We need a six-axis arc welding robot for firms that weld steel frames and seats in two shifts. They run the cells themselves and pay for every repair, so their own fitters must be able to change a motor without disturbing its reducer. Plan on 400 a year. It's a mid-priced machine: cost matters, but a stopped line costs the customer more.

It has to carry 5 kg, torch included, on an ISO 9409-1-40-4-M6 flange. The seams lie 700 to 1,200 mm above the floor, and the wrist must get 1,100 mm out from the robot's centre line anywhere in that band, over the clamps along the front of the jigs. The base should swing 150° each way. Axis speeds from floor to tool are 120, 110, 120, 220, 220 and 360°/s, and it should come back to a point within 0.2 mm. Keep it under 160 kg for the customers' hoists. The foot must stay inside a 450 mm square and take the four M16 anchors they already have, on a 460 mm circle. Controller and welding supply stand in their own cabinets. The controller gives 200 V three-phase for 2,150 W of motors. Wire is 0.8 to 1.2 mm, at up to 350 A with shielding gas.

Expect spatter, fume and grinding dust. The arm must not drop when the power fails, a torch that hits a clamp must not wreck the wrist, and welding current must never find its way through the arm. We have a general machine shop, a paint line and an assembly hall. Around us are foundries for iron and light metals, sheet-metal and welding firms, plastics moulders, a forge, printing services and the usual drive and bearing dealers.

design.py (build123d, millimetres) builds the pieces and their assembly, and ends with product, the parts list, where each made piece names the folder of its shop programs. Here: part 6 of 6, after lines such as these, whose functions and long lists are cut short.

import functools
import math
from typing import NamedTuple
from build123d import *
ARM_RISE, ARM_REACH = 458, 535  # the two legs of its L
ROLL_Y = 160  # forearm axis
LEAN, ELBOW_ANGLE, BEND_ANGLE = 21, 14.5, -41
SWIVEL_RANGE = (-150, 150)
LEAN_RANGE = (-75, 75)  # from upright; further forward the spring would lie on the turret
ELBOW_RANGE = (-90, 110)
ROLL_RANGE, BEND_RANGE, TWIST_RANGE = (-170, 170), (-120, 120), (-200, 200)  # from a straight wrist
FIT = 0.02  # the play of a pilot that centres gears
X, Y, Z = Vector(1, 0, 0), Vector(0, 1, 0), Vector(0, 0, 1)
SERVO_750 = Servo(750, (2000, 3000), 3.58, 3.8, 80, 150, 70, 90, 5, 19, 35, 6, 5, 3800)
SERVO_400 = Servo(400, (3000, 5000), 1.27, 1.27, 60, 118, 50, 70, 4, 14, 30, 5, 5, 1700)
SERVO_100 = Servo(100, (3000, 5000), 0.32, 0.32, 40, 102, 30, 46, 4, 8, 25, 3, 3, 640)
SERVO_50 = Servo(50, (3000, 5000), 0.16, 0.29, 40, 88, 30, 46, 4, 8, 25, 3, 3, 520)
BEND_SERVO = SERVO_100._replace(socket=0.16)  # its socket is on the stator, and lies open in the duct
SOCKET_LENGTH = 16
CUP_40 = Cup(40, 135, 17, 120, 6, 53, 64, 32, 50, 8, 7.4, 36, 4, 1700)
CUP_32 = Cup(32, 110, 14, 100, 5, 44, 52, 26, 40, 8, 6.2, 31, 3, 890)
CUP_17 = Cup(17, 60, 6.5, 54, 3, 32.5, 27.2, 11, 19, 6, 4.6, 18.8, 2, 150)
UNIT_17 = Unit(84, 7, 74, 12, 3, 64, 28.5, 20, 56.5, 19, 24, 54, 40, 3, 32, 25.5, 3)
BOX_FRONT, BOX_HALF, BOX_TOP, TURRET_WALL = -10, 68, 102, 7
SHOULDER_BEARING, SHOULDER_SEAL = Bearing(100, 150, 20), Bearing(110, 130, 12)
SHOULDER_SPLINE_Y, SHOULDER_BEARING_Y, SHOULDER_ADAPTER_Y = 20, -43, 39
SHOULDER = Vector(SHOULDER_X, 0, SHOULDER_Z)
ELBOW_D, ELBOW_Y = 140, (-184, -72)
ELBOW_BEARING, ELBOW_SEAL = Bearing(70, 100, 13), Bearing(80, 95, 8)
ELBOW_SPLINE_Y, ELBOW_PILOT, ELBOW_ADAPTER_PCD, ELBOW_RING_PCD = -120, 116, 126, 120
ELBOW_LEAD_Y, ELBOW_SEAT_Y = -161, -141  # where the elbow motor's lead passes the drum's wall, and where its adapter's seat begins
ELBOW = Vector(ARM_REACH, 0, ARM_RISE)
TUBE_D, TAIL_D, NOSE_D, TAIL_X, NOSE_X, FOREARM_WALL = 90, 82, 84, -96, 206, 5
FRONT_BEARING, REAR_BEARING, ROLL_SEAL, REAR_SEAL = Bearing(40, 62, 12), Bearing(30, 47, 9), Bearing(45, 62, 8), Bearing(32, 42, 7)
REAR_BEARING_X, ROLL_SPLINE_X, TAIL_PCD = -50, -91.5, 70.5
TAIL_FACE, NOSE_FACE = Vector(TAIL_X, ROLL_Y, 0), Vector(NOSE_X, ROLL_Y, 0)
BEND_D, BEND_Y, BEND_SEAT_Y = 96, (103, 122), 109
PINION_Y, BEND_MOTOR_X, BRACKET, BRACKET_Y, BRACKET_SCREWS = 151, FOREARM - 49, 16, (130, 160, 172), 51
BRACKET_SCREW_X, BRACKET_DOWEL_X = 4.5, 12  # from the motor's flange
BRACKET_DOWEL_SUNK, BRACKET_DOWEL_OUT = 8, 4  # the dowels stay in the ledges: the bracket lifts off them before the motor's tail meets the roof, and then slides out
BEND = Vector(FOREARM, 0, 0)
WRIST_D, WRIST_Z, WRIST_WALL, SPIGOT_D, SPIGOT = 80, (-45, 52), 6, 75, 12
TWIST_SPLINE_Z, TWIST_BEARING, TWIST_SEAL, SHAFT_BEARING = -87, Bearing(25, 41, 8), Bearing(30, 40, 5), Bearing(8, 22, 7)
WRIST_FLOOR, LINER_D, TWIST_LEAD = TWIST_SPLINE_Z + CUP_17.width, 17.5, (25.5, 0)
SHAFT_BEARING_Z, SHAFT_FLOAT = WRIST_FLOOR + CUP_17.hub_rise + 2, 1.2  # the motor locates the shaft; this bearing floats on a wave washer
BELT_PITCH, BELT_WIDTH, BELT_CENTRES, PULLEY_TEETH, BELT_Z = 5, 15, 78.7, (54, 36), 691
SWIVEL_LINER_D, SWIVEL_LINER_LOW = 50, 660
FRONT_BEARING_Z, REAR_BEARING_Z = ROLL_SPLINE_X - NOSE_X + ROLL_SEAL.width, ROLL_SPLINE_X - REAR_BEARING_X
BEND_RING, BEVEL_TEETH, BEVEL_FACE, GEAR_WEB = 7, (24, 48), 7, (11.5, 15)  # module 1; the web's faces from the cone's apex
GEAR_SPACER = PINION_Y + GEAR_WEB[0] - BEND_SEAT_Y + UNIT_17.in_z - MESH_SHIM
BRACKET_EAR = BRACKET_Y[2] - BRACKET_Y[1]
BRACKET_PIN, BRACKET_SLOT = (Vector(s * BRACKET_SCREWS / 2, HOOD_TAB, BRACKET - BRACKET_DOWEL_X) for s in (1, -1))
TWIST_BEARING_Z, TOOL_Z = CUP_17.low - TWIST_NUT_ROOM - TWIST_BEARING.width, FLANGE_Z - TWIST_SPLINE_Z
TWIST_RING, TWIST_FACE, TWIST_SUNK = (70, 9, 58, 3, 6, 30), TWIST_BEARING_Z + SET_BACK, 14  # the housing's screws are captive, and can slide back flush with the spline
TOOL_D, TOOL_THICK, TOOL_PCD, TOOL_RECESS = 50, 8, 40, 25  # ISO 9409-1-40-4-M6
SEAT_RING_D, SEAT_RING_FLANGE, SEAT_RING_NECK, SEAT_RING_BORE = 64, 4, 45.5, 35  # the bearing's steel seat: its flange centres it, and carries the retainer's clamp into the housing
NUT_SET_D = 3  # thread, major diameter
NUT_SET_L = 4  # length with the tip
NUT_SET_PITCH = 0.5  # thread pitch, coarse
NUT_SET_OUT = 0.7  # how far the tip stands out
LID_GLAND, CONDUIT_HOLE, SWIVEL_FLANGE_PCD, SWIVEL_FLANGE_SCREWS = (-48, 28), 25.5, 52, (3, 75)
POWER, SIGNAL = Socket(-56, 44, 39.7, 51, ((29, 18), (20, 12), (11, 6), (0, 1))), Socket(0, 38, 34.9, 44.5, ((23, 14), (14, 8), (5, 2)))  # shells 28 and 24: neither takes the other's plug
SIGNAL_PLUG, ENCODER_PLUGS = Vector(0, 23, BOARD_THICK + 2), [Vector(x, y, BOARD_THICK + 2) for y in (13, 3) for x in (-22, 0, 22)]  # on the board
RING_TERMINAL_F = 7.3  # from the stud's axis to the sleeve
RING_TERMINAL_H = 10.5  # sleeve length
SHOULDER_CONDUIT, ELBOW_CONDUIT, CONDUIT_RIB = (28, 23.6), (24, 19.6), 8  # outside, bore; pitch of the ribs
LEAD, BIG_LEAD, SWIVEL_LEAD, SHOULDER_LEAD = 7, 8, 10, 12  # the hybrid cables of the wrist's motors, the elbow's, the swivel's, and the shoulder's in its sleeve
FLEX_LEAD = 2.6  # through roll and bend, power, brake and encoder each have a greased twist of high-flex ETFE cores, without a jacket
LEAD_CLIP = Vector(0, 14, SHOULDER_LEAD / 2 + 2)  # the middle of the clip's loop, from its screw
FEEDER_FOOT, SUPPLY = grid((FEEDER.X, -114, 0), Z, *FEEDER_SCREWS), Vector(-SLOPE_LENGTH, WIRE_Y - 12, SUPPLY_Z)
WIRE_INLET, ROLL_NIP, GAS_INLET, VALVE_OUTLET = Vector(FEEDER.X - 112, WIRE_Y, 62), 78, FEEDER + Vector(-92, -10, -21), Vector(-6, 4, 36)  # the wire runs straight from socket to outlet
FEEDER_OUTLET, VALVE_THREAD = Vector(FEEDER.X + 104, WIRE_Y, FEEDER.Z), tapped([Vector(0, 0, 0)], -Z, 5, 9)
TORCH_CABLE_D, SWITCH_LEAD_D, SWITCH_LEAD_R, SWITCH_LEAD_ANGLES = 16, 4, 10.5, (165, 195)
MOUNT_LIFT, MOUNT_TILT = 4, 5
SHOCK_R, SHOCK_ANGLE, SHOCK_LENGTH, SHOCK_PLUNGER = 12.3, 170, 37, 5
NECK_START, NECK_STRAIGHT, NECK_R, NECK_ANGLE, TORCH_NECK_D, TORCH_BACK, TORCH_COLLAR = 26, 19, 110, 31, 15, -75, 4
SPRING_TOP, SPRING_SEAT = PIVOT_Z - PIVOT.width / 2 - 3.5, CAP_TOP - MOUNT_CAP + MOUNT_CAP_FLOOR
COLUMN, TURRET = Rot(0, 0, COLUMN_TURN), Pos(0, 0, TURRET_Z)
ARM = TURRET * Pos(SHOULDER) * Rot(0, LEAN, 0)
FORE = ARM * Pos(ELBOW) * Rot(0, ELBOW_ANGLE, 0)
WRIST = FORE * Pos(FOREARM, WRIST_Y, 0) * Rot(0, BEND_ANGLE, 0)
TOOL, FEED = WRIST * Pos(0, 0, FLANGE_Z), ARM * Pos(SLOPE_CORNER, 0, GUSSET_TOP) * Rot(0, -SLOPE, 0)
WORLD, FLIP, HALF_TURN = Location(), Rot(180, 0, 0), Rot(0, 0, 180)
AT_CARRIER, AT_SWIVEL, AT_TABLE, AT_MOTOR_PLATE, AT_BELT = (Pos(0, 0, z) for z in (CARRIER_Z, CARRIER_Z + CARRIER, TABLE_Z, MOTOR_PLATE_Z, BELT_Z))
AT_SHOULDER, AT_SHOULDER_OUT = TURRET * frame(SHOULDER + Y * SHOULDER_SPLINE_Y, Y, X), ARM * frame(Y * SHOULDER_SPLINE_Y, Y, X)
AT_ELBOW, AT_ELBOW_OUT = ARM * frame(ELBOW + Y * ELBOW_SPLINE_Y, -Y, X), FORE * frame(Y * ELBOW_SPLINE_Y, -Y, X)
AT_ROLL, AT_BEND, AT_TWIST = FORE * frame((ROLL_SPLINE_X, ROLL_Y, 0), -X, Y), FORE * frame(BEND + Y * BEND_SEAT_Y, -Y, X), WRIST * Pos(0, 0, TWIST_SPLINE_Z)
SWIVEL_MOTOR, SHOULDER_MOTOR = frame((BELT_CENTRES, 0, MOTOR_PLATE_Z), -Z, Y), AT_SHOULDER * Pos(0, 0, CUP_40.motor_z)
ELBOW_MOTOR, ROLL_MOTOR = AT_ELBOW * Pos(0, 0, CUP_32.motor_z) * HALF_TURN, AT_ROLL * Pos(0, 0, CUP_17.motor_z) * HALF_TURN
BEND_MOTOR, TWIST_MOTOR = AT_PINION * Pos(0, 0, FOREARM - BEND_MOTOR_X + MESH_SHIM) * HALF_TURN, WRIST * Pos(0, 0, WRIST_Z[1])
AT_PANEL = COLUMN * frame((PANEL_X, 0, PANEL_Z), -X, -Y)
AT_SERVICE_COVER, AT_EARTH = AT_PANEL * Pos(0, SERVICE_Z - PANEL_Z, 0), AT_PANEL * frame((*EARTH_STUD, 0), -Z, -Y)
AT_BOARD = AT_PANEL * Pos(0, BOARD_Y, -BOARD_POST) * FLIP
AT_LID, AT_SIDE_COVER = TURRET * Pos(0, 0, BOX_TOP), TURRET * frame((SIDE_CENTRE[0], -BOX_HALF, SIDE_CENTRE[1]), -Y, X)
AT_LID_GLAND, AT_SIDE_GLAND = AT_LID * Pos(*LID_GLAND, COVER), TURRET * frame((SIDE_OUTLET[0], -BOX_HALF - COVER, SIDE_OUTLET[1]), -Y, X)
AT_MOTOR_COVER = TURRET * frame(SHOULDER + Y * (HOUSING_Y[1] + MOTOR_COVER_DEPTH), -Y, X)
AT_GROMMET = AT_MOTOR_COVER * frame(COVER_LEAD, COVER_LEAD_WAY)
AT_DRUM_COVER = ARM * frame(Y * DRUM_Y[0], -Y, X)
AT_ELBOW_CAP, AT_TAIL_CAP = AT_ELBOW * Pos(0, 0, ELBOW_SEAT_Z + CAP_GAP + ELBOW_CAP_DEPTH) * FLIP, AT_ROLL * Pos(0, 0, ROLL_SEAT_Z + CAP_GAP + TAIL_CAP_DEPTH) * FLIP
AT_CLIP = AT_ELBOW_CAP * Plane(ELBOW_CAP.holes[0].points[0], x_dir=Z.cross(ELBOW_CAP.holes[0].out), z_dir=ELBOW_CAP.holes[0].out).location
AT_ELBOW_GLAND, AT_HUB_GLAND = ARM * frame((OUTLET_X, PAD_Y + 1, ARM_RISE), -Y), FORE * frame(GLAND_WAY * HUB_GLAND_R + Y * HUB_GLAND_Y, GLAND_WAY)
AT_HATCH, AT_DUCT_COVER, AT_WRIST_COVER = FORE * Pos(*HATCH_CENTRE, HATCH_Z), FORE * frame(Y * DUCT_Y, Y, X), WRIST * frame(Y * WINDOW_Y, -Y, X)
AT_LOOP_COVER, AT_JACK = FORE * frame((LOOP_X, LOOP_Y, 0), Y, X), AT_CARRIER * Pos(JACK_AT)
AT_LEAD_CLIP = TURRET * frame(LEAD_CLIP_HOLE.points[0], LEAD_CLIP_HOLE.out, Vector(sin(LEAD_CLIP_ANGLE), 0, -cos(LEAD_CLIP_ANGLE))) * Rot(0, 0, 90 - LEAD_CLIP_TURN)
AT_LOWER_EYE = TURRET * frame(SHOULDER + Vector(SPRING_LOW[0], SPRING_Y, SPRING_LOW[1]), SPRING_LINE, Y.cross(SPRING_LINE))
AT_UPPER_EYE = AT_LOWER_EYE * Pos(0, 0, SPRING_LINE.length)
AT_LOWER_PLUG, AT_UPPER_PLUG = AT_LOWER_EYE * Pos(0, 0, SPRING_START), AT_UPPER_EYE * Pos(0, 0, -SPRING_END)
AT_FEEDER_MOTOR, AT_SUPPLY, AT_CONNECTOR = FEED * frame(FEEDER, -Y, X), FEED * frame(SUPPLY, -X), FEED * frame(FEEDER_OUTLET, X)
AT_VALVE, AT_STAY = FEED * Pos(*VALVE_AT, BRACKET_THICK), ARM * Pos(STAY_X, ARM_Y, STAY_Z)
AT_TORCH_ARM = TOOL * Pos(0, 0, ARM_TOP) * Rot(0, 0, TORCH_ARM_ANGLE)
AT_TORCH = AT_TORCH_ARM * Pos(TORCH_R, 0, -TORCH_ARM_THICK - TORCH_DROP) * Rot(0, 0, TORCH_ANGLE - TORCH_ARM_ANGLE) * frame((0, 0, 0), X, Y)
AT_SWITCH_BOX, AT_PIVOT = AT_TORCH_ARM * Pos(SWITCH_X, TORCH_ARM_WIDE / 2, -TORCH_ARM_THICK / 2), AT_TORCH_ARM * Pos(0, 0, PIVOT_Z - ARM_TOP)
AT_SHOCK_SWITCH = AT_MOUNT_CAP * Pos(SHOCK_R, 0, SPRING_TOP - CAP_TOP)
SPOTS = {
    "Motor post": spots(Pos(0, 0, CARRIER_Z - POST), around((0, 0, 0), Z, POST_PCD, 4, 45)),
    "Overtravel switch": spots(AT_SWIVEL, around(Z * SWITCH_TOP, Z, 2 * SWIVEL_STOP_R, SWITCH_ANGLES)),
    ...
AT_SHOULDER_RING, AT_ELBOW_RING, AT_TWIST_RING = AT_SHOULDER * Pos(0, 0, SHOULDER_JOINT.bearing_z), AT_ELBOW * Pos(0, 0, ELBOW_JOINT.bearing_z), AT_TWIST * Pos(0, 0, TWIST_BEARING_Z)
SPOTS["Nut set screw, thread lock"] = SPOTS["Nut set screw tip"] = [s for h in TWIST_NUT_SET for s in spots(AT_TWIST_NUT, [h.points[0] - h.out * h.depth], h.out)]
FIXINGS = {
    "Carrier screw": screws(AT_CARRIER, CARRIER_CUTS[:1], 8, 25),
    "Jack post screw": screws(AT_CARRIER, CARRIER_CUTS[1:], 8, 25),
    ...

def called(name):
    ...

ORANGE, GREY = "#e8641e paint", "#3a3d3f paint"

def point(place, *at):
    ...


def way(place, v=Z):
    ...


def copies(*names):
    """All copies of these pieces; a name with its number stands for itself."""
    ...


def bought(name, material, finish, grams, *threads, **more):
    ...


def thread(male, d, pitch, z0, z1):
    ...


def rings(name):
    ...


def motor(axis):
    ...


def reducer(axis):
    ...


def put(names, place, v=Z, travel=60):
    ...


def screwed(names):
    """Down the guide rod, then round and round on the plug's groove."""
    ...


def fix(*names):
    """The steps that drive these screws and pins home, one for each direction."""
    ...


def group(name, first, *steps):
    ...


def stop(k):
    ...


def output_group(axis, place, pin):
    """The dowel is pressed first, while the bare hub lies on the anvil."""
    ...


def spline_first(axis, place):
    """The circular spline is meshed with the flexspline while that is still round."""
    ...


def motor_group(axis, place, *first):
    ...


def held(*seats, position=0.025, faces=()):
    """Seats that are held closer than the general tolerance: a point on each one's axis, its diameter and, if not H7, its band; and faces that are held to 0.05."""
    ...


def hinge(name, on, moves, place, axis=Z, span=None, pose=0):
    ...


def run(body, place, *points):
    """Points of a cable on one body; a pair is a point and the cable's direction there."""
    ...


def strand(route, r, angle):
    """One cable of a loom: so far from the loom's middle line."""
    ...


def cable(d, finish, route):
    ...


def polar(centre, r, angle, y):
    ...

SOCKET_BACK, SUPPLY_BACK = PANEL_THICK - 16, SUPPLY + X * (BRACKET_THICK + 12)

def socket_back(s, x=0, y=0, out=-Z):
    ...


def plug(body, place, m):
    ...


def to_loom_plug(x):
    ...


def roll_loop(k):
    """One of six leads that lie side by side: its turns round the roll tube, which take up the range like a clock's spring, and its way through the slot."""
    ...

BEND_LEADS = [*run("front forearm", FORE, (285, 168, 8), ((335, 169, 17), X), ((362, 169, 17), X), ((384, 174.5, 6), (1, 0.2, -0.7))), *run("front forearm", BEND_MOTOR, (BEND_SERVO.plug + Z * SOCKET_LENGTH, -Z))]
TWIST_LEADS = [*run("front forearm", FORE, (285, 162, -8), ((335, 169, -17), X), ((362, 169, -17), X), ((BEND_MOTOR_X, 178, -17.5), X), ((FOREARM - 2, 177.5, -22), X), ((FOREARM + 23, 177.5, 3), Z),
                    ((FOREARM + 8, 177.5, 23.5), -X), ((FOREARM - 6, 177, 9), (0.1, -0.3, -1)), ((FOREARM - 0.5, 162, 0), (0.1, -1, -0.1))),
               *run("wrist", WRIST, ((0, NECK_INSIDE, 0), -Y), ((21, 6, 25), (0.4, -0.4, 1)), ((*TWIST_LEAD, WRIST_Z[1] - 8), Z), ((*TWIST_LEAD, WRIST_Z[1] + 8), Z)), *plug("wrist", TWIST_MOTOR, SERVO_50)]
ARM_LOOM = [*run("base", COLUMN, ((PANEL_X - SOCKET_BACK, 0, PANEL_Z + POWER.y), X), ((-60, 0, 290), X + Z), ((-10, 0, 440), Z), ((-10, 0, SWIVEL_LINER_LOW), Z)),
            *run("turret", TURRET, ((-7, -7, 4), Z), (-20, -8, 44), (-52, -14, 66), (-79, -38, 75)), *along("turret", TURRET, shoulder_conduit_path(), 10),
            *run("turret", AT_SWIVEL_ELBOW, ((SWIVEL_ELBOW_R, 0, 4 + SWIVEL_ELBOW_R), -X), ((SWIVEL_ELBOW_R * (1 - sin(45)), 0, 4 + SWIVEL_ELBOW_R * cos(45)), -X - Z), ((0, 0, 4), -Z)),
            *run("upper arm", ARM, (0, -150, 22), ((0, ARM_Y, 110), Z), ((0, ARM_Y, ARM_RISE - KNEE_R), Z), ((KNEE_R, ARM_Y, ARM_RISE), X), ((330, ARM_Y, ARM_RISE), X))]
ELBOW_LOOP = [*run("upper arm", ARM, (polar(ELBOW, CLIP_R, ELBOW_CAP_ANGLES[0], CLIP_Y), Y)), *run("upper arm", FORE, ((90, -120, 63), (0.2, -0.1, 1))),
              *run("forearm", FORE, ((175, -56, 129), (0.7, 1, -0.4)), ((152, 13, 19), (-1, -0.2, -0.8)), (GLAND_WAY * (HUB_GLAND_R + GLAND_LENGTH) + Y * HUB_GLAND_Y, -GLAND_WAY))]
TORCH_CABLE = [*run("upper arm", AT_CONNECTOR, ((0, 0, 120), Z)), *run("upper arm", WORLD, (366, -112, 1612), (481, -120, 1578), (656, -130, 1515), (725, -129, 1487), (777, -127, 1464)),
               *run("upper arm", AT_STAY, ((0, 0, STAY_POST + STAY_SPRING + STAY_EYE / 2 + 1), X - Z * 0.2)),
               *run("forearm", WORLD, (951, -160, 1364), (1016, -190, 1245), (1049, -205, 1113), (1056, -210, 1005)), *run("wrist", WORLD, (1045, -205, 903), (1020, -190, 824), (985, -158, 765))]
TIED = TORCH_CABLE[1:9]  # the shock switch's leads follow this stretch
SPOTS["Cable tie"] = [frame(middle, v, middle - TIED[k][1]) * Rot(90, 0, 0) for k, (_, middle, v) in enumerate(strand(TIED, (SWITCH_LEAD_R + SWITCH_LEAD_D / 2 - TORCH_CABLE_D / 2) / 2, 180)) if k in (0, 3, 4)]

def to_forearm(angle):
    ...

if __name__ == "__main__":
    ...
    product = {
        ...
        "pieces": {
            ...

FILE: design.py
            **{called(name): {"bought": f.bought} for name, f in FIXINGS.items()},
            **{name: bought("set screw with brass tip M3 x 4, socket 1.5", *rest) for name, *rest in (
                ("Nut set screw, thread lock", "steel, 45H", "black steel", 0.12, thread(True, NUT_SET_D, NUT_SET_PITCH, NUT_SET_OUT, NUT_SET_L)), ("Nut set screw tip", "brass", "brass", 0.02))},
            **{called(name): {"bought": FIXINGS[name].bought, "finish": ORANGE} for name in ("Lid screw", "Side cover screw", "Drum cover screw", "Hatch screw", "Loop hatch screw", "Duct cover screw", "Wrist cover screw", "Wrist cap screw", "Sleeve screw",
                                                                                   "Elbow cap screw", "Tail cap screw", "Motor cover screw", "Bend ring screw", "Neck screw", "Gusset screw")},
        },
        # Grease, and the liquid gasket under retainers, motor flanges and covers, are left out
        "bodies": {
            "base": copies("Column"),
            "swivel input": copies("Swivel reducer input", "Input pulley", "Pulley screw"),
            "swivel rotor": copies("Swivel rotor", "Motor pulley", "Swivel end washer", "Swivel end screw"),
            "turret": copies("Turret", "Swivel reducer output", "Swivel table", "Table screw", "Swivel dog", "Dog screw", "Swivel liner", "Turret dowel", "Turret screw", "Lock screw", "Stop post-2", "Stop sleeve-2", "Stop screw-2", "Shoulder O-ring",
                             "Lid", "Lid screw", "Lid gland", "Lid gland nut", "Side cover", "Side cover screw", "Side gland", "Side gland nut", "Shoulder conduit", "Conduit collar", "Conduit elbow",
                             "Shoulder bearing outer ring", "Shoulder retainer", "Shoulder retainer screw", "Shoulder seal", "Shoulder circular spline", "Shoulder spline screw", "Shoulder adapter", "Shoulder adapter screw",
                             "Shoulder stator", "Shoulder brake", "Shoulder encoder", "Shoulder motor screw", "Motor cover", "Motor cover screw", "Grommet", "Lead clip", "Lead clip screw", "Lower ball", "Pin washer-1", "Lower pin"),
            "shoulder rotor": copies("Shoulder rotor", "Shoulder wave generator", "Shoulder end washer", "Shoulder end screw"),
            "upper arm": copies("Upper arm", "Shoulder output hub", "Shoulder bearing inner ring", "Shoulder clamp ring", "Shoulder clamp screw", "Shoulder flexspline", "Shoulder washer ring", "Shoulder cup screw", "Arm dowel", "Arm screw",
                                "Arm rating plate", "Shoulder axis plate", "Drum cover", "Drum cover screw", "Drum plug", "Conduit flange", "Swivel flange screw", "Upper ball", "Pin washer-2", "Upper pin",
                                "Stop post-3", "Stop sleeve-3", "Stop screw-3", "Shoulder friction shim", "Elbow O-ring",
                                "Elbow bearing outer ring", "Elbow retainer", "Elbow retainer screw", "Elbow seal", "Elbow circular spline", "Elbow spline screw", "Elbow adapter", "Elbow adapter screw",
                                "Elbow stator", "Elbow brake", "Elbow encoder", "Elbow motor screw", "Elbow cap", "Elbow cap screw", "Elbow gland", "Elbow conduit", "Conduit clip", "Clip screw",
                                "Feeder bracket", "Guide hook", "Gusset screw", "Feeder insulator", "Feeder bush", "Feeder washer", "Feeder frame", "Feeder motor", "Pressure handle", "Feeder screw", "Torch connector",
                                "Feed roll", "Pressure roll",  # they turn in the bought feeder, and the handle swings
                                "Supply socket", "Supply socket nut", "Gas valve", "Valve screw", "Stay post", "Stay spring", "Cable tie"),
            "balancer rod": copies("Lower rod end", "Guide rod", "Lower plug", "Balancer nut-1", "Balancer nut-2", "Balancer spring"),
            "balancer tube": copies("Upper rod end", "Guide tube", "Upper plug", "Balancer nut-3"),
            "elbow rotor": copies("Elbow rotor", "Elbow wave generator", "Elbow end washer", "Elbow end screw"),
            "forearm": copies("Forearm", "Elbow output hub", "Elbow bearing inner ring", "Elbow clamp ring", "Elbow clamp screw", "Elbow flexspline", "Elbow washer ring", "Elbow cup screw", "Elbow friction shim", "Elbow hub", "Hub dowel", "Hub screw", "Hub gland",
                              "Neck dowel", "Neck screw", "Front bearing outer ring", "Rear bearing outer ring", "Roll seal", "Rear seal", "Roll circular spline", "Roll spline screw", "Roll adapter", "Roll adapter screw",
                              "Roll stator", "Roll brake", "Roll encoder", "Roll motor screw", "Tail cap", "Tail cap screw", "Loop hatch", "Loop hatch screw", "Loom socket", "Loom plug", "Loom socket screw", "Roll grease plug"),
            "roll rotor": copies("Roll rotor", "Roll wave generator", "Roll end washer", "Roll end screw"),
            "front forearm": copies("Front forearm", "Roll tube", "Roll dowel", "Roll flange screw", "Front bearing inner ring", "Rear bearing inner ring", "Roll lock nut", "Roll flexspline", "Roll washer ring", "Roll cup screw", "Roll friction shim", "Slot grommet",
                                    "Bend motor bracket", "Motor shim", "Bracket screw", "Bend stator", "Bend brake", "Bend encoder", "Bend motor screw", "Bend reducer housing", "Bend ring", "Bend ring screw",
                                    "Hatch", "Hatch screw", "Duct cover", "Duct cover screw", "Grease plug", "Bracket dowel", "Gear hood", "Hood screw"),
            "bend input": copies("Bend reducer input", "Gear shim", "Gear spacer", "Bevel gear", "Gear screw"),
            "bend rotor": copies("Bend rotor", "Bevel pinion", "Pinion set screw"),
            "wrist": copies("Wrist housing", "Bend reducer output", "Wrist screw", "Bend liner", "Wrist cover", "Wrist cover screw", "Twist stator", "Twist brake", "Twist encoder", "Twist motor screw", "Wrist cap", "Wrist cap screw",
                            "Shaft bearing outer ring", "Twist circular spline", "Twist housing", "Twist housing screw", "Twist seat ring", "Twist bearing outer ring", "Twist retainer", "Twist retainer screw", "Twist seal",
                            "Wrist sleeve", "Sleeve screw", "Shaft wave washer", "Bend axis plate", "Twist axis plate"),
            "twist rotor": copies("Twist rotor", "Twist shaft", "Coupling set screw", "Shaft bearing inner ring", "Shaft shim", "Shaft key", "Twist wave generator", "Twist end washer", "Twist end screw"),
            "tool": copies("Tool flange", "Twist bearing inner ring", "Twist lock nut", "Nut set screw, thread lock", "Nut set screw tip", "Twist friction shim", "Twist flexspline", "Twist washer ring", "Twist cup screw", "Flange dowel", "Insulator", "Mount disc", "Insulating bush", "Mount washer",
                           "Mount screw", "Mount dowel", "Mount plug", "Mount spring", "Mount cap", "Mount cap screw", "Shock switch", "Shock switch nut"),
            "mount pivot": copies("Pivot bearing inner ring", "Spring plate"),
            "shock plunger": copies("Shock plunger"),
            "torch": copies("Torch arm", "Cushion", "Seat pin", "Pivot bearing outer ring", "Torch clamp", "Clamp dowel", "Holder screw", "Torch clamp screw", "Pointer screw", "Switch box", "Switch box screw",
                            "Torch body", "Torch sleeve", "Neck nut", "Torch neck", "Nozzle insulator", "Gas nozzle", "Contact tip"),
        },
        "joins": [[*copies(a, b), how] for how, pairs in {
            "glue": (("Column rating plate", "Column"), ("Serial plate", "Column"), ("Warning plate", "Column"), ("Arm rating plate", "Upper arm"), ("Shoulder axis plate", "Upper arm"),
                     ("Bend axis plate", "Wrist housing"), ("Twist axis plate", "Wrist sleeve"), ("Cushion", "Torch arm")),
            "weld": (("Guide hook", "Feeder bracket"),),  # before both are painted
            "snap": (("Swivel liner", "Swivel table"), ("Bend liner", "Wrist housing")),
            # Dowels (m6), pins, seals and the pivot's rings are drawn at the size of their holes, without the over size that makes them tight
            "press": (*[(f"Stop sleeve-{k}", f"Stop post-{k}") for k in (1, 2, 3)], ("Guide tube", "Upper plug"), ("Turret dowel", "Swivel table"), ("Arm dowel", "Shoulder output hub"), ("Hub dowel", "Elbow output hub"),
                      ("Neck dowel", "Forearm"), ("Roll dowel", "Roll tube"), ("Flange dowel", "Tool flange"), ("Mount dowel", "Mount disc"), ("Pivot bearing outer ring", "Torch arm"), ("Pivot bearing inner ring", "Spring plate"),
                      *[(f"Seat pin-{k}", "Torch arm") for k in (1, 2, 3)], *[(f"{dowel}-{k}", piece) for dowel, piece in (("Bracket dowel", "Front forearm"), ("Clamp dowel", "Torch arm")) for k in (1, 2)],
                      ("Shoulder seal", "Shoulder retainer"), ("Elbow seal", "Elbow retainer"), ("Roll seal", "Forearm"), ("Rear seal", "Forearm"), ("Twist seal", "Twist retainer")),
            "clamp": (("Torch sleeve", "Torch clamp"), ("Shoulder conduit", "Conduit collar"), ("Elbow conduit", "Conduit clip")),  # the collar holds by a claw in the conduit's groove
        }.items() for a, b in pairs],
        "joints": [
            hinge("swivel", "base", "turret", TURRET, Z, SWIVEL_RANGE),
            hinge("shoulder", "turret", "upper arm", ARM, Y, LEAN_RANGE, LEAN),
            hinge("elbow", "upper arm", "forearm", FORE * Pos(0, ELBOW_Y[1], 0), Y, ELBOW_RANGE),
            hinge("roll", "forearm", "front forearm", FORE * Pos(NOSE_FACE), X, ROLL_RANGE),
            hinge("bend", "front forearm", "wrist", AT_BEND, -Z, BEND_RANGE, 90 + BEND_ANGLE),
            hinge("twist", "wrist", "tool", AT_TWIST_RING, Z, TWIST_RANGE),
            hinge("swivel input", "base", "swivel input", AT_SWIVEL),
            hinge("swivel rotor", "base", "swivel rotor", SWIVEL_MOTOR, -Z),
            hinge("shoulder rotor", "turret", "shoulder rotor", SHOULDER_MOTOR),
            hinge("elbow rotor", "upper arm", "elbow rotor", ELBOW_MOTOR, -Z),
            hinge("roll rotor", "forearm", "roll rotor", ROLL_MOTOR, -Z),
            hinge("bend input", "front forearm", "bend input", AT_BEND, -Z),
            hinge("bend rotor", "front forearm", "bend rotor", BEND_MOTOR),
            hinge("twist rotor", "wrist", "twist rotor", TWIST_MOTOR),
            hinge("balancer swing", "turret", "balancer rod", AT_LOWER_EYE, Y),
            {"name": "balancer stroke", "type": "slide", "on": "balancer rod", "moves": "balancer tube", "at": point(AT_LOWER_EYE, 0, 0, 220), "axis": way(AT_LOWER_EYE), "range": [-36, 122]},
            {"name": "mount lift", "type": "slide", "on": "tool", "moves": "mount pivot", "at": point(AT_PIVOT), "axis": way(TOOL, -Z), "range": [0, MOUNT_LIFT]},
            {"name": "mount tilt", "type": "ball", "on": "mount pivot", "moves": "torch", "at": point(AT_PIVOT), "axis": way(TOOL), "range": {name: [-MOUNT_TILT, MOUNT_TILT] for name in ("tilt", "lean", "turn")},
             "after": {"mount lift": MOUNT_LIFT}, "holds_by": copies("Seat pin-1", "Mount disc")},
            {"name": "shock plunger", "type": "slide", "on": "tool", "moves": "shock plunger", "at": point(AT_SHOCK_SWITCH), "axis": way(TOOL, -Z), "range": [0, SHOCK_PLUNGER]},
        ],
        "stops": [{"joint": "mount lift", "at": 0, "between": copies("Seat pin-1", "Mount disc")}, {"joint": "mount lift", "at": MOUNT_LIFT, "between": copies("Spring plate", "Mount cap")}],
        "followers": [{"joint": "shock plunger", "between": copies("Shock plunger", "Spring plate"), "toward": -1}],
        "bends": [copies("Cushion", "Mount cap")],
        "loops": [{"between": ["balancer tube", "upper arm"], "at": point(AT_UPPER_EYE), "axis": [0, 1, 0]}],
        "couples": [
            {"follows": "swivel input", "drive": "swivel", "ratio": -100, "between": copies("Swivel reducer input", "Swivel reducer output"), "unit": True},
            {"follows": "swivel rotor", "drive": "swivel input", "between": copies("Motor pulley", "Input pulley"), "belt": "Belt-1"},
            *[{"follows": f"{axis.lower()} rotor", "drive": axis.lower(), "ratio": -ratio, "between": copies(f"{axis} wave generator", f"{axis} flexspline"), "unit": True}
              for axis, ratio in (("Shoulder", 160), ("Elbow", 160), ("Roll", 80), ("Twist", 80))],
            {"follows": "bend input", "drive": "bend", "ratio": -50, "between": copies("Bend reducer input", "Bend reducer output"), "unit": True},
            {"follows": "bend rotor", "drive": "bend input", "ratio": -BEVEL_TEETH[1] / BEVEL_TEETH[0], "between": copies("Bevel pinion", "Bevel gear")},
        ],
        "springs": [{"copy": "Balancer spring-1", "from": ["balancer rod", point(AT_LOWER_PLUG)], "to": ["balancer tube", point(AT_UPPER_PLUG)]},
                    {"copy": "Mount spring-1", "from": ["tool", point(TOOL, 0, 0, SPRING_SEAT)], "to": ["mount pivot", point(TOOL, 0, 0, SPRING_TOP)]}],
        # Swivel: 3.58 N m x 1.5 at the reducer's input, less up to 2 N m of its drag, is 330 N m up to 80 degrees a second; 750 W leave 200 N m at 107 and 160 N m at 120.
        "drives": [{"joint": axis.lower(), "by": copies(f"{axis} stator", f"{axis} rotor"), "rated": rated, "peak": peak, "speed": speed, "brake": True} for axis, rated, peak, speed in (
            ("Swivel", 200, 360, 120), ("Shoulder", 294, 640, 110), ("Elbow", 132, 370, 120), ("Roll", 19, 43, 220), ("Bend", 16, 34, 220), ("Twist", 6, 18, 360))],
        "tools": [{"on": "Tool flange-1", "at": point(TOOL), "payload_kg": 5}],
        # Rails; all come from the controller and the welding supply, which stand in cabinets of their own:
        #   200 V three-phase from six servo amplifiers, by Socket-1: swivel and shoulder 4.1 A (12.3 A peak), elbow 2.6 A (7.8), roll and bend 0.9 A (2.7), twist 0.6 A (1.8).
        #   A breaker in the cabinet guards the mains, and each amplifier's electronic thermal relay guards its motor against overload.
        #   24 V, 2 A from the brake relay, by Socket-1, to the six brakes. The stop buttons on cabinet and pendant open the amplifiers' contactor and this relay.
        #   5 V, 0.9 A from the cabinet's one encoder supply, and six screened data pairs to the amplifiers' feedback inputs, by Signal socket-1 to the back-up board. The board has a plug for each encoder
        #   (5 V, 0 V, back-up, data pair), and its cell keeps their count. Behind the panel these cores join their motor's cable, and are drawn as ending at Socket-1
        #   24 V, 0.1 A stop circuit, by Signal socket-1, through both overtravel switches. The shock switch has its own loop: switch box, two leads along the torch cable, Supply socket-1, supply bundle.
        #   Either opens the cabinet's safety relay, which stays open until it is reset.
        #   Welding current to 350 A at 36 V, wire, gas, and 24 V, 4 A for feeder motor and gas valve: supply bundle, Supply socket-1, welding loop, feeder, torch cable, torch.
        #   Protective earth comes by Socket-1 to a stud of its own on the panel, and goes on in each motor's cable to its frame and link. Feeder and torch are live: the one stands on a pad and bushes, the other is clamped by its sleeve.
        # Each motor has one hybrid cable for power, earth, brake and encoder, which ends in a keyed plug on the motor's socket; every hole on the way passes that plug.
        # Those of bend and twist motor end at Loom plug-1; from Loom socket-1 each goes on as three thin leads: power and earth (4 x 0.25 mm2), brake (2 x 0.25 mm2) and encoder (5 x 0.08 mm2, screened).
        # The harness is three looms, which plug together under the lid and behind the loop hatch, so that one of them, or the swivel's belt, is changed without unwiring; their ties and the lid's plugs are left out
        "cables": [
            cable(SWIVEL_LEAD, "black rubber", socket_back(POWER, 11, -8) + run("base", WORLD, (-10, 45, 290), (62, 48, 420), ((BELT_CENTRES, 47, 510), Z)) + run("base", SWIVEL_MOTOR, (SERVO_750.plug + Z * SOCKET_LENGTH, -Z))),
            cable(SHOULDER_LEAD, "black rubber", socket_back(POWER, -11, -8) + run("base", COLUMN, ((-45, 8, 280), X + Z), ((10, 0, 440), Z), ((10, 0, SWIVEL_LINER_LOW), Z))
                  + run("turret", TURRET, ((6, 8, 0), Z), ((-20, 18, 46), (-1, 0.4, 0.9)), ((*LID_GLAND, BOX_TOP - 10), Z), ((*LID_GLAND, BOX_TOP + 28), Z), ((-27, -2, 189), (0.8, -1, 1)),
                        *[polar(SHOULDER, 111, a, y) for a, y in ((122, -56), (90, -57), (58, -56), (30, -32))])
                  + run("turret", AT_LEAD_CLIP, (LEAD_CLIP, X)) + run("turret", TURRET, ((222, 96, 138), (0.4, 1, 0)))
                  + run("turret", AT_GROMMET, ((0, 0, 5), -Z), ((0, 0, -28), -Z))),
            cable(BIG_LEAD, "black rubber", strand(ARM_LOOM, 5.3, 270) + run("upper arm", ARM, (400, -148, ARM_RISE - 8), ((ARM_REACH - 75, ELBOW_LEAD_Y, ARM_RISE), X), ((ARM_REACH - 60, ELBOW_LEAD_Y, ARM_RISE), X),
                                                                             ((ARM_REACH - 35, ELBOW_LEAD_Y - 25, ARM_RISE), -Y)) + plug("upper arm", ELBOW_MOTOR, SERVO_400)),
            cable(LEAD, "black rubber", to_forearm(0) + run("forearm", FORE, ((-32, ROLL_Y - TAIL_PCD / 2, 0), -X), ((ROLL_SPLINE_X - CUP_17.motor_z - 2, ROLL_Y - TAIL_PCD / 2, 0), -X)) + plug("forearm", ROLL_MOTOR, SERVO_100)),
            *[cable(LEAD, "black rubber", to_forearm(angle) + to_loom_plug(x)) for angle, x in ((90, 4.5), (180, -4.5))],  # for the bend and the twist motor
            *[cable(FLEX_LEAD, finish, roll_loop(3 * m + k) + strand(leads, 0.65 * FLEX_LEAD, -120 * k))  # power and earth, brake, encoder
              for m, leads in enumerate((BEND_LEADS, TWIST_LEADS)) for k, finish in enumerate(("black plastic", "#d8c020 plastic", "grey plastic"))],
            cable(ELBOW_CONDUIT[0], "#4c4d52 plastic", ELBOW_LOOP),
            cable(6, "grey rubber", socket_back(SIGNAL, 0, -10) + run("base", AT_PANEL, ((0, 5, -33), (0, 1, -0.3))) + run("base", AT_BOARD, (SIGNAL_PLUG, -Z))),
            *[cable(4, "grey rubber", run("base", AT_BOARD, (at, Z)) + run("base", AT_PANEL, ((at.X + 8, -4, -52 - 8 * (k // 3)), -Y)) + socket_back(POWER, at.X / 2, 14 - 5 * (k // 3), Z)) for k, at in enumerate(ENCODER_PLUGS)],
            *[cable(4, "grey rubber", run("base", at, ((0, 0, -50), -Z), (0, 0, -110)) + run("base", AT_PANEL, (20 * k - 10, 130, -80), (20 * k - 10, 30, -76)) + socket_back(SIGNAL, 20 * k - 10, 0, Z)) for k, at in enumerate(SPOTS["Overtravel switch"])],
            cable(34, "#2b2a30 rubber", run("upper arm", AT_SUPPLY, ((0, 0, 42), Z)) + run("upper arm", WORLD, (-166, -110, 1359), (-246, -110, 1303)) + run("turret", WORLD, (-287, -110, 1212), (-290, -110, 1078))
                  + run("base", WORLD, (-275, -110, 935), (-252, -110, 762), (-212, -110, 506), (-236, -104, 240), (-330, -70, 60), ((-480, 0, 17), Y * 0.4 - X))),

            cable(13, "black rubber", run("upper arm", FEED, ((-302, SUPPLY.Y, 40), -Z), (-297, -110, -15), (-259, -110, -66), (-195, -110, -73), (-130, -100, -42), (-78, -62, 4), ((-58, -80, 50), Z - Y), ((-58, -112, 62), -Y))),
            cable(7, "black rubber", run("upper arm", AT_FEEDER_MOTOR, ((-8, -25, 42), -X - Y * 0.25)) + run("upper arm", FEED, (-178, -176, 56), ((-225, -135, 50), (-1, 1, 0)), (SUPPLY_BACK + Vector(0, -7, 0), -X))),
            cable(8, "#c8c8c0 rubber", run("upper arm", AT_VALVE, ((-34, 0, 16), -X)) + run("upper arm", FEED, ((-240, -135, 35), (0.4, 1, 0.5)), (SUPPLY_BACK + Vector(0, 1, -7), -X))),
            cable(8, "#c8c8c0 rubber", run("upper arm", AT_VALVE, (VALVE_OUTLET, Z)) + run("upper arm", FEED, (GAS_INLET, Y))),
            cable(4, "black rubber", run("upper arm", AT_VALVE, ((30, -9, 15), -X - Y)) + run("upper arm", FEED, (-186, -178, 26), (-222, -170, 44), (-240, -128, 62), (SUPPLY_BACK + Vector(0, -2, 8), -X))),
            cable(5, "#c8c8c0 rubber", run("upper arm", FEED, (SUPPLY_BACK + Vector(0, 7, 1), X), (WIRE_INLET, FEEDER_OUTLET - WIRE_INLET))),
            cable(3.6, "#8fae2a rubber", run("base", AT_EARTH, ((RING_TERMINAL_F + RING_TERMINAL_H, 0, 3), X)) + run("base", AT_PANEL, ((-39, -62, -8), (-0.3, -1, -0.6)), ((-20, -63, -32), (1, 1, 0.7)), ((-12, POWER.y + 2, SOCKET_BACK), Z))),
            cable(TORCH_CABLE_D, "#22221f rubber", TORCH_CABLE + run("torch", WORLD, (954, -92, 720), (976, -14, 698), (1040, 40, 694)) + run("torch", AT_TORCH, ((0, 0, TORCH_BACK), Z))),
            *[cable(SWITCH_LEAD_D, "#55554f rubber", run("upper arm", FEED, (SUPPLY_BACK + Vector(0, 7, 5 * k - 9), X), (-222, -88, 30 + 5 * k), ((-170, -80, 9 + 5 * k), X), ((-30, -80, 9 + 5 * k), X), (60, -96 - 5 * k, 62))
                    + strand(TIED, SWITCH_LEAD_R, SWITCH_LEAD_ANGLES[k]) + run("wrist", WORLD, (1092 + 14 * k, -208, 1010), (1078 + 12 * k, -200, 895), (1062, -150, 800 + 8 * k))
                    + run("torch", AT_SWITCH_BOX, (-140, 52, 26 - 10 * k), ((-26, 8, 22 - 4 * k), X))) for k in (0, 1)],
            cable(3, "black rubber", run("tool", AT_SHOCK_SWITCH, ((0, 0, -SHOCK_PLUNGER - SHOCK_LENGTH), -Z)) + run("tool", AT_TORCH_ARM, ((16, 24, -70), (0.6, 0.8, 0)))
                  + run("torch", AT_TORCH_ARM, ((42, 32, -42), (0.3, -0.1, 1))) + run("torch", AT_SWITCH_BOX, ((-24, 8, -2), X))),
        ],
        # The looms are pulled through and plugged in before the covers go on; the steps leave that out
        "order": [
            {"put": copies("Column")},
            group("swivel drive", "Swivel carrier", put(reducer("Swivel"), WORLD), *fix("Swivel unit screw"), put("Overtravel switch", WORLD, -Z), put("Switch nut", WORLD, -Z),
                  *stop(1), put("Input pulley", WORLD, -Z), *fix("Pulley screw"), put("Jack post", WORLD, -Z), *fix("Jack post screw"), put("Motor post", WORLD, -Z),
                  group("swivel motor", "Motor plate", put(motor("Swivel"), WORLD, -Z), *fix("Swivel motor screw"), put("Motor pulley", WORLD), put("Swivel end washer", WORLD), *fix("Swivel end screw")),
                  put("@swivel motor", WORLD, -Z), {"put": copies("Belt"), "in_place": "wound"}, *fix("Jack screw", "Post screw")),  # the belt is endless: it is laid on, and drawn tight by the jack screw
            put("@swivel drive", WORLD, Z, 300), *fix("Carrier screw"),
            group("table", "Swivel table", put("Swivel dog", WORLD, -Z), *fix("Dog screw", "Turret dowel")),
            put("@table", WORLD), *fix("Table screw"), put("Swivel liner", WORLD, Z, 150),
            put("Turret", WORLD), *fix("Turret screw", "Lock screw"), *stop(2),
            output_group("Shoulder", AT_SHOULDER, "Arm dowel"), put("@Shoulder output", AT_SHOULDER, -Z, 110),
            group("shoulder retainer", "Shoulder retainer", put("Shoulder seal", AT_SHOULDER, -Z)), put("@shoulder retainer", AT_SHOULDER, -Z), *fix("Shoulder retainer screw"),
            *spline_first("Shoulder", AT_SHOULDER), motor_group("Shoulder", AT_SHOULDER, put("Shoulder O-ring", AT_SHOULDER, -Z)), put("@Shoulder motor", AT_SHOULDER, Z, 110), *fix("Shoulder adapter screw"),
            put("Upper arm", ARM, -Y), *fix("Arm screw", "Drum plug"),
            output_group("Elbow", AT_ELBOW, "Hub dowel"), put("@Elbow output", AT_ELBOW, -Z, 80),
            group("elbow retainer", "Elbow retainer", put("Elbow seal", AT_ELBOW, -Z)), put("@elbow retainer", AT_ELBOW, -Z), *fix("Elbow retainer screw"),
            *spline_first("Elbow", AT_ELBOW), motor_group("Elbow", AT_ELBOW, put("Elbow O-ring", AT_ELBOW, -Z)), put("@Elbow motor", AT_ELBOW, Z, 90), *fix("Elbow adapter screw"),
            *stop(3), put("Elbow hub", FORE, Y), *fix("Hub screw"), put("Hub gland", AT_HUB_GLAND),
            group("forearm", "Forearm", put(rings("Front"), AT_ROLL, -Z), put("Roll seal", AT_ROLL, -Z), put("Rear seal", AT_ROLL, Z, 70), *fix("Neck dowel", "Roll grease plug")), put("@forearm", FORE, Y), *fix("Neck screw"),
            group("front forearm", "Front forearm", *fix("Bracket dowel"),
                  group("bend motor", motor("Bend"), put("Motor shim", BEND_MOTOR, -Z), put("Bevel pinion", BEND_MOTOR, -Z), *fix("Pinion set screw"), put("Bend motor bracket", BEND_MOTOR, -Z), *fix("Bend motor screw")),
                  {"put": ["@bend motor"], "path": [way(FORE, Y * (BRACKET_DOWEL_OUT + 0.5)), way(FORE, X * 32), way(FORE, Y * 70)]}, *fix("Bracket screw"),
                  put(reducer("Bend"), AT_BEND), put("Bend ring", AT_BEND), *fix("Bend ring screw"), put("Gear shim", FORE, Y), put("Gear spacer", FORE, Y), put("Bevel gear", FORE, Y), *fix("Gear screw"),
                  put("Gear hood", FORE, Y), *fix("Hood screw", "Grease plug"),
                  group("roll tube", "Roll tube", put("Slot grommet", AT_ROLL, -X, 20), *fix("Roll dowel")), put("@roll tube", AT_ROLL), *fix("Roll flange screw")),
            put("@front forearm", FORE, X, 300), put(rings("Rear"), AT_ROLL), put("Roll lock nut", AT_ROLL), put("Roll friction shim", AT_ROLL), put("Roll flexspline", AT_ROLL), put("Roll washer ring", AT_ROLL), *fix("Roll cup screw"),
            *spline_first("Roll", AT_ROLL), motor_group("Roll", AT_ROLL), put("@Roll motor", AT_ROLL), *fix("Roll adapter screw"),
            put("Wrist housing", WRIST, -Y), *fix("Wrist screw"), put("Bend liner", WRIST, -Y, 170), put("Shaft wave washer", WRIST, -Z), put(rings("Shaft"), WRIST, -Z),
            group("twist motor", motor("Twist"), put("Twist shaft", WRIST, -Z), *fix("Coupling set screw")), put("@twist motor", WRIST, Z, 170), *fix("Twist motor screw"),
            put("Shaft shim", WRIST, -Z), {"put": copies("Shaft key"), "path": [way(WRIST, Y * 3), way(WRIST, Z * -30)]}, put("Twist wave generator", WRIST, -Z), put("Twist end washer", WRIST, -Z), *fix("Twist end screw"),
            group("twist output", "Tool flange", *fix("Flange dowel"), group("twist retainer", "Twist retainer", put("Twist seal", WRIST, -Z)), put("@twist retainer", WRIST), put(rings("Twist"), WRIST), put("Twist lock nut", WRIST),
                  *[put((f"Nut set screw, thread lock-{k + 1}", f"Nut set screw tip-{k + 1}"), at, Z, 6) for k, at in enumerate(SPOTS["Nut set screw tip"])],
                  put("Twist seat ring", WRIST), put("Twist friction shim", WRIST), put("Twist flexspline", WRIST), put("Twist washer ring", WRIST), *fix("Twist cup screw"),
                  group("twist housing", "Twist housing", *fix("Twist housing screw")), put("@twist housing", WRIST), *fix("Twist retainer screw"), put("Twist circular spline", WRIST)),
            put("@twist output", WRIST, -Z),  # the housing's captive screws are then driven home through retainer and seat ring
            group("panel", "Connector panel", put(("Socket", "Signal socket"), AT_PANEL), *fix("Socket screw"), put("Earth washer-1", AT_EARTH), put(("Earth terminal", "Earth terminal sleeve"), AT_EARTH), put("Earth washer-2", AT_EARTH), *fix("Earth screw"),
                  put("Standoff", AT_PANEL, -Z), *fix("Standoff screw"), put("Back-up board", AT_BOARD), *fix("Board screw")),
            put("@panel", AT_PANEL), *fix("Panel screw"), put("Service cover", AT_SERVICE_COVER), *fix("Service cover screw"),
            group("side cover", "Side cover", put("Side gland", AT_SIDE_GLAND), put("Side gland nut", AT_SIDE_GLAND, -Z)), put("@side cover", AT_SIDE_COVER), *fix("Side cover screw"),
            group("lid", "Lid", put("Lid gland", WORLD), put("Lid gland nut", WORLD, -Z)), put("@lid", WORLD, Z, 20), *fix("Lid screw"),
            put("Motor cover", AT_MOTOR_COVER, -Z, 100), *fix("Motor cover screw"), put("Grommet", AT_GROMMET), put("Lead clip", AT_LEAD_CLIP), *fix("Lead clip screw"),
            put("Drum cover", AT_DRUM_COVER), *fix("Drum cover screw"), put(("Conduit flange", "Conduit elbow", "Conduit collar"), AT_DRUM_COVER), *fix("Swivel flange screw"),
            {"put": copies("Shoulder conduit"), "in_place": "threaded"},  # both conduits are slid over the loom, bent, and clicked into their fittings
            put("Elbow cap", AT_ELBOW_CAP, -Z, 100), *fix("Elbow cap screw"), put("Conduit clip", AT_CLIP), *fix("Clip screw"), put("Elbow gland", AT_ELBOW_GLAND), {"put": copies("Elbow conduit"), "in_place": "threaded"},
            put("Tail cap", AT_TAIL_CAP, -Z, 130), *fix("Tail cap screw"),
            group("loop hatch", "Loop hatch", put(("Loom socket", "Loom plug"), AT_LOOP_COVER, -Z), *fix("Loom socket screw")), put("@loop hatch", AT_LOOP_COVER), *fix("Loop hatch screw"),
            put("Hatch", AT_HATCH), *fix("Hatch screw"), put("Duct cover", AT_DUCT_COVER), *fix("Duct cover screw"),
            put("Wrist cap", WRIST, Z, 120), *fix("Wrist cap screw"), put("Wrist sleeve", WRIST, -Z, 110), *fix("Sleeve screw"), put("Wrist cover", AT_WRIST_COVER), *fix("Wrist cover screw"),
            group("balancer", "Guide rod", put("Lower plug", AT_LOWER_EYE, -Z, 90), put("Balancer nut-2", AT_LOWER_EYE, -Z), put("Balancer nut-1", AT_LOWER_EYE, -Z), put(("Lower rod end", "Lower ball"), AT_LOWER_EYE, -Z),
                  screwed(copies("Balancer spring")),
                  group("balancer tube", "Upper plug", put("Guide tube", AT_LOWER_EYE, -Z), put("Balancer nut-3", AT_LOWER_EYE), put(("Upper rod end", "Upper ball"), AT_LOWER_EYE)), screwed(["@balancer tube"])),
            put("@balancer", AT_LOWER_EYE, -X, 120), put("Pin washer", AT_LOWER_EYE, -X), *fix("Lower pin", "Upper pin"),  # it is hung with the arm leaning back, where the spring is slackest
            group("feeder", "Feeder bracket", put("Guide hook", FEED, -Z), put("Supply socket", AT_SUPPLY), put("Supply socket nut", AT_SUPPLY, -Z, 16), put("Gas valve", FEED), *fix("Valve screw"),
                  put("Feeder insulator", FEED), put(("Feeder frame", "Feeder motor", "Feed roll", "Pressure roll", "Pressure handle"), FEED), put("Feeder bush", FEED, -Z), put("Feeder washer", FEED, -Z), *fix("Feeder screw")),
            put("@feeder", ARM), *fix("Gusset screw"), put("Torch connector", AT_CONNECTOR), put(("Stay post", "Stay spring"), AT_STAY), {"put": copies("Cable tie"), "in_place": "tied"},
            put("Insulator", TOOL, -Z), group("mount disc", "Mount disc", *fix("Mount dowel", "Mount plug")), put("@mount disc", TOOL, -Z), put("Insulating bush", TOOL, -Z), put("Mount washer", TOOL, -Z), *fix("Mount screw"),
            group("torch arm", "Torch arm", put(rings("Pivot"), TOOL, -Z), put("Spring plate", TOOL, -Z), put("Seat pin", TOOL), *fix("Clamp dowel"), put("Torch clamp", TOOL, -Z), *fix("Holder screw", "Pointer screw"),
                  put("Switch box", AT_SWITCH_BOX, Y), *fix("Switch box screw")),
            put("@torch arm", TOOL, -Z), put("Mount spring", TOOL, -Z), put("Cushion", TOOL, -Z), put("Mount cap", TOOL, -Z), *fix("Mount cap screw"),
            put(("Shock switch", "Shock plunger"), TOOL, -Z), put("Shock switch nut", TOOL, -Z),
            put(("Torch body", "Torch sleeve", "Neck nut", "Torch neck", "Nozzle insulator", "Gas nozzle", "Contact tip"), AT_TORCH, Z, 100), *fix("Torch clamp screw"),
            put(("Column rating plate", "Serial plate"), WORLD, X), put("Warning plate", WORLD, (X + Y).normalized()), put("Arm rating plate", ARM, -Y), put("Shoulder axis plate", ARM, X),
            put(("Bend axis plate", "Twist axis plate"), WRIST, X),
        ],
        "show": [
            {"move": {"shoulder": -22, "elbow": 4, "bend": 12, "swivel": -20}, "seconds": 1},
            {"move": {"swivel": -35, "shoulder": 4, "elbow": 6, "roll": -40, "bend": -10, "twist": -100}, "seconds": 1.2},
            {"move": {"swivel": 20, "shoulder": 12, "elbow": -10, "roll": -25, "bend": 5, "twist": 100}, "seconds": 2.6, "steady": True},
            {"move": {"swivel": 0, "shoulder": 0, "elbow": 0, "roll": 0, "bend": 0, "twist": 0}, "seconds": 1.2},
        ],
        "tolerances": {
            "Turret": held((SHOULDER + Y * (SHOULDER_BEARING_Y + 10), SHOULDER_BEARING.d), (SHOULDER + Y * (SHOULDER_SPLINE_Y + 5), CUP_40.d)),
            "Upper arm": held((ELBOW + Y * (ELBOW_Y[1] - 8), ELBOW_BEARING.d), (ELBOW + Y * (ELBOW_SPLINE_Y - 4), CUP_32.d)),
            "Forearm": held(*[((x, ROLL_Y, 0), d) for x, d in ((NOSE_X - 14, FRONT_BEARING.d), (REAR_BEARING_X - 4, REAR_BEARING.d), (ROLL_SPLINE_X - 2, CUP_17.d))], position=0.035),  # the last two are bored in one set-up
            "Wrist housing": held((Z * (WRIST_Z[1] - 2), SERVO_50.pilot), (Z * (SHAFT_BEARING_Z + 3), SHAFT_BEARING.d), (Z * (WRIST_FLOOR - 1), CUP_17.d),
                                  position=0.035, faces=[(0, 20, WRIST_Z[1]), (10.3, 0, SHAFT_BEARING_Z + SHAFT_BEARING.width + SHAFT_FLOAT)]),
            **{f"{axis} adapter": held((Z * (c.width - 1), c.d + FIT), (Z * (c.motor_z - 1), m.pilot)) for axis, c, m in (("Shoulder", CUP_40, SERVO_750), ("Elbow", CUP_32, SERVO_400), ("Roll", CUP_17, SERVO_100))},
            "Roll tube": held(*[(Z * (z + b.width / 2), b.bore, band) for z, b, band in ((FRONT_BEARING_Z, FRONT_BEARING, "js5"), (REAR_BEARING_Z, REAR_BEARING, "h5"))], position=0.02),  # the nut slides the rear ring
            "Front forearm": held((BEND + Y * (BEND_SEAT_Y + 5), UNIT_17.body), *[((BEND_MOTOR_X + BRACKET_DOWEL_X, BRACKET_Y[1] - 3, s * BRACKET_SCREWS / 2), 3) for s in (1, -1)], position=0.05,
                                  faces=[BEND + Vector(0, BEND_SEAT_Y, UNIT_17.body / 2 + 2), *[(BEND_MOTOR_X + BRACKET / 2, BRACKET_Y[1], s * 23) for s in (1, -1)]]),
            "Bend motor bracket": held((Z * (BRACKET - 2), BEND_SERVO.pilot), (BRACKET_PIN - Y * (BRACKET_EAR / 2), 3), position=0.05,
                                       faces=[(0, 18, BRACKET), *[(s * 28, BRACKET_Y[1] - PINION_Y, BRACKET / 2) for s in (1, -1)]]),
            "Gear spacer": held((Z * -1.5, UNIT_17.in_d + FIT), faces=[(0, UNIT_17.in_pcd / 2, z) for z in (0, GEAR_SPACER)]),
            "Twist housing": held((Z, CUP_17.d), (Z * (TWIST_FACE + 2), SEAT_RING_D)),
            "Twist seat ring": held((Z * (TWIST_FACE + 3), TWIST_BEARING.d), (Z * (TWIST_FACE + 2), SEAT_RING_D - FIT, "h7")),
            "Tool flange": held((Z * (TOOL_Z + 2), TOOL_RECESS), (Z * (TOOL_Z + 2), TOOL_D, "h8")),
        },
        "stands": False,
        "mounted": copies("Column"),
        "spec": {"grams": 141000,
                 "volts": 200, "watts": 2150, "mates": [["Tool flange-1", "PCD 40"], ["Column-1", "PCD 460"]]},
    }
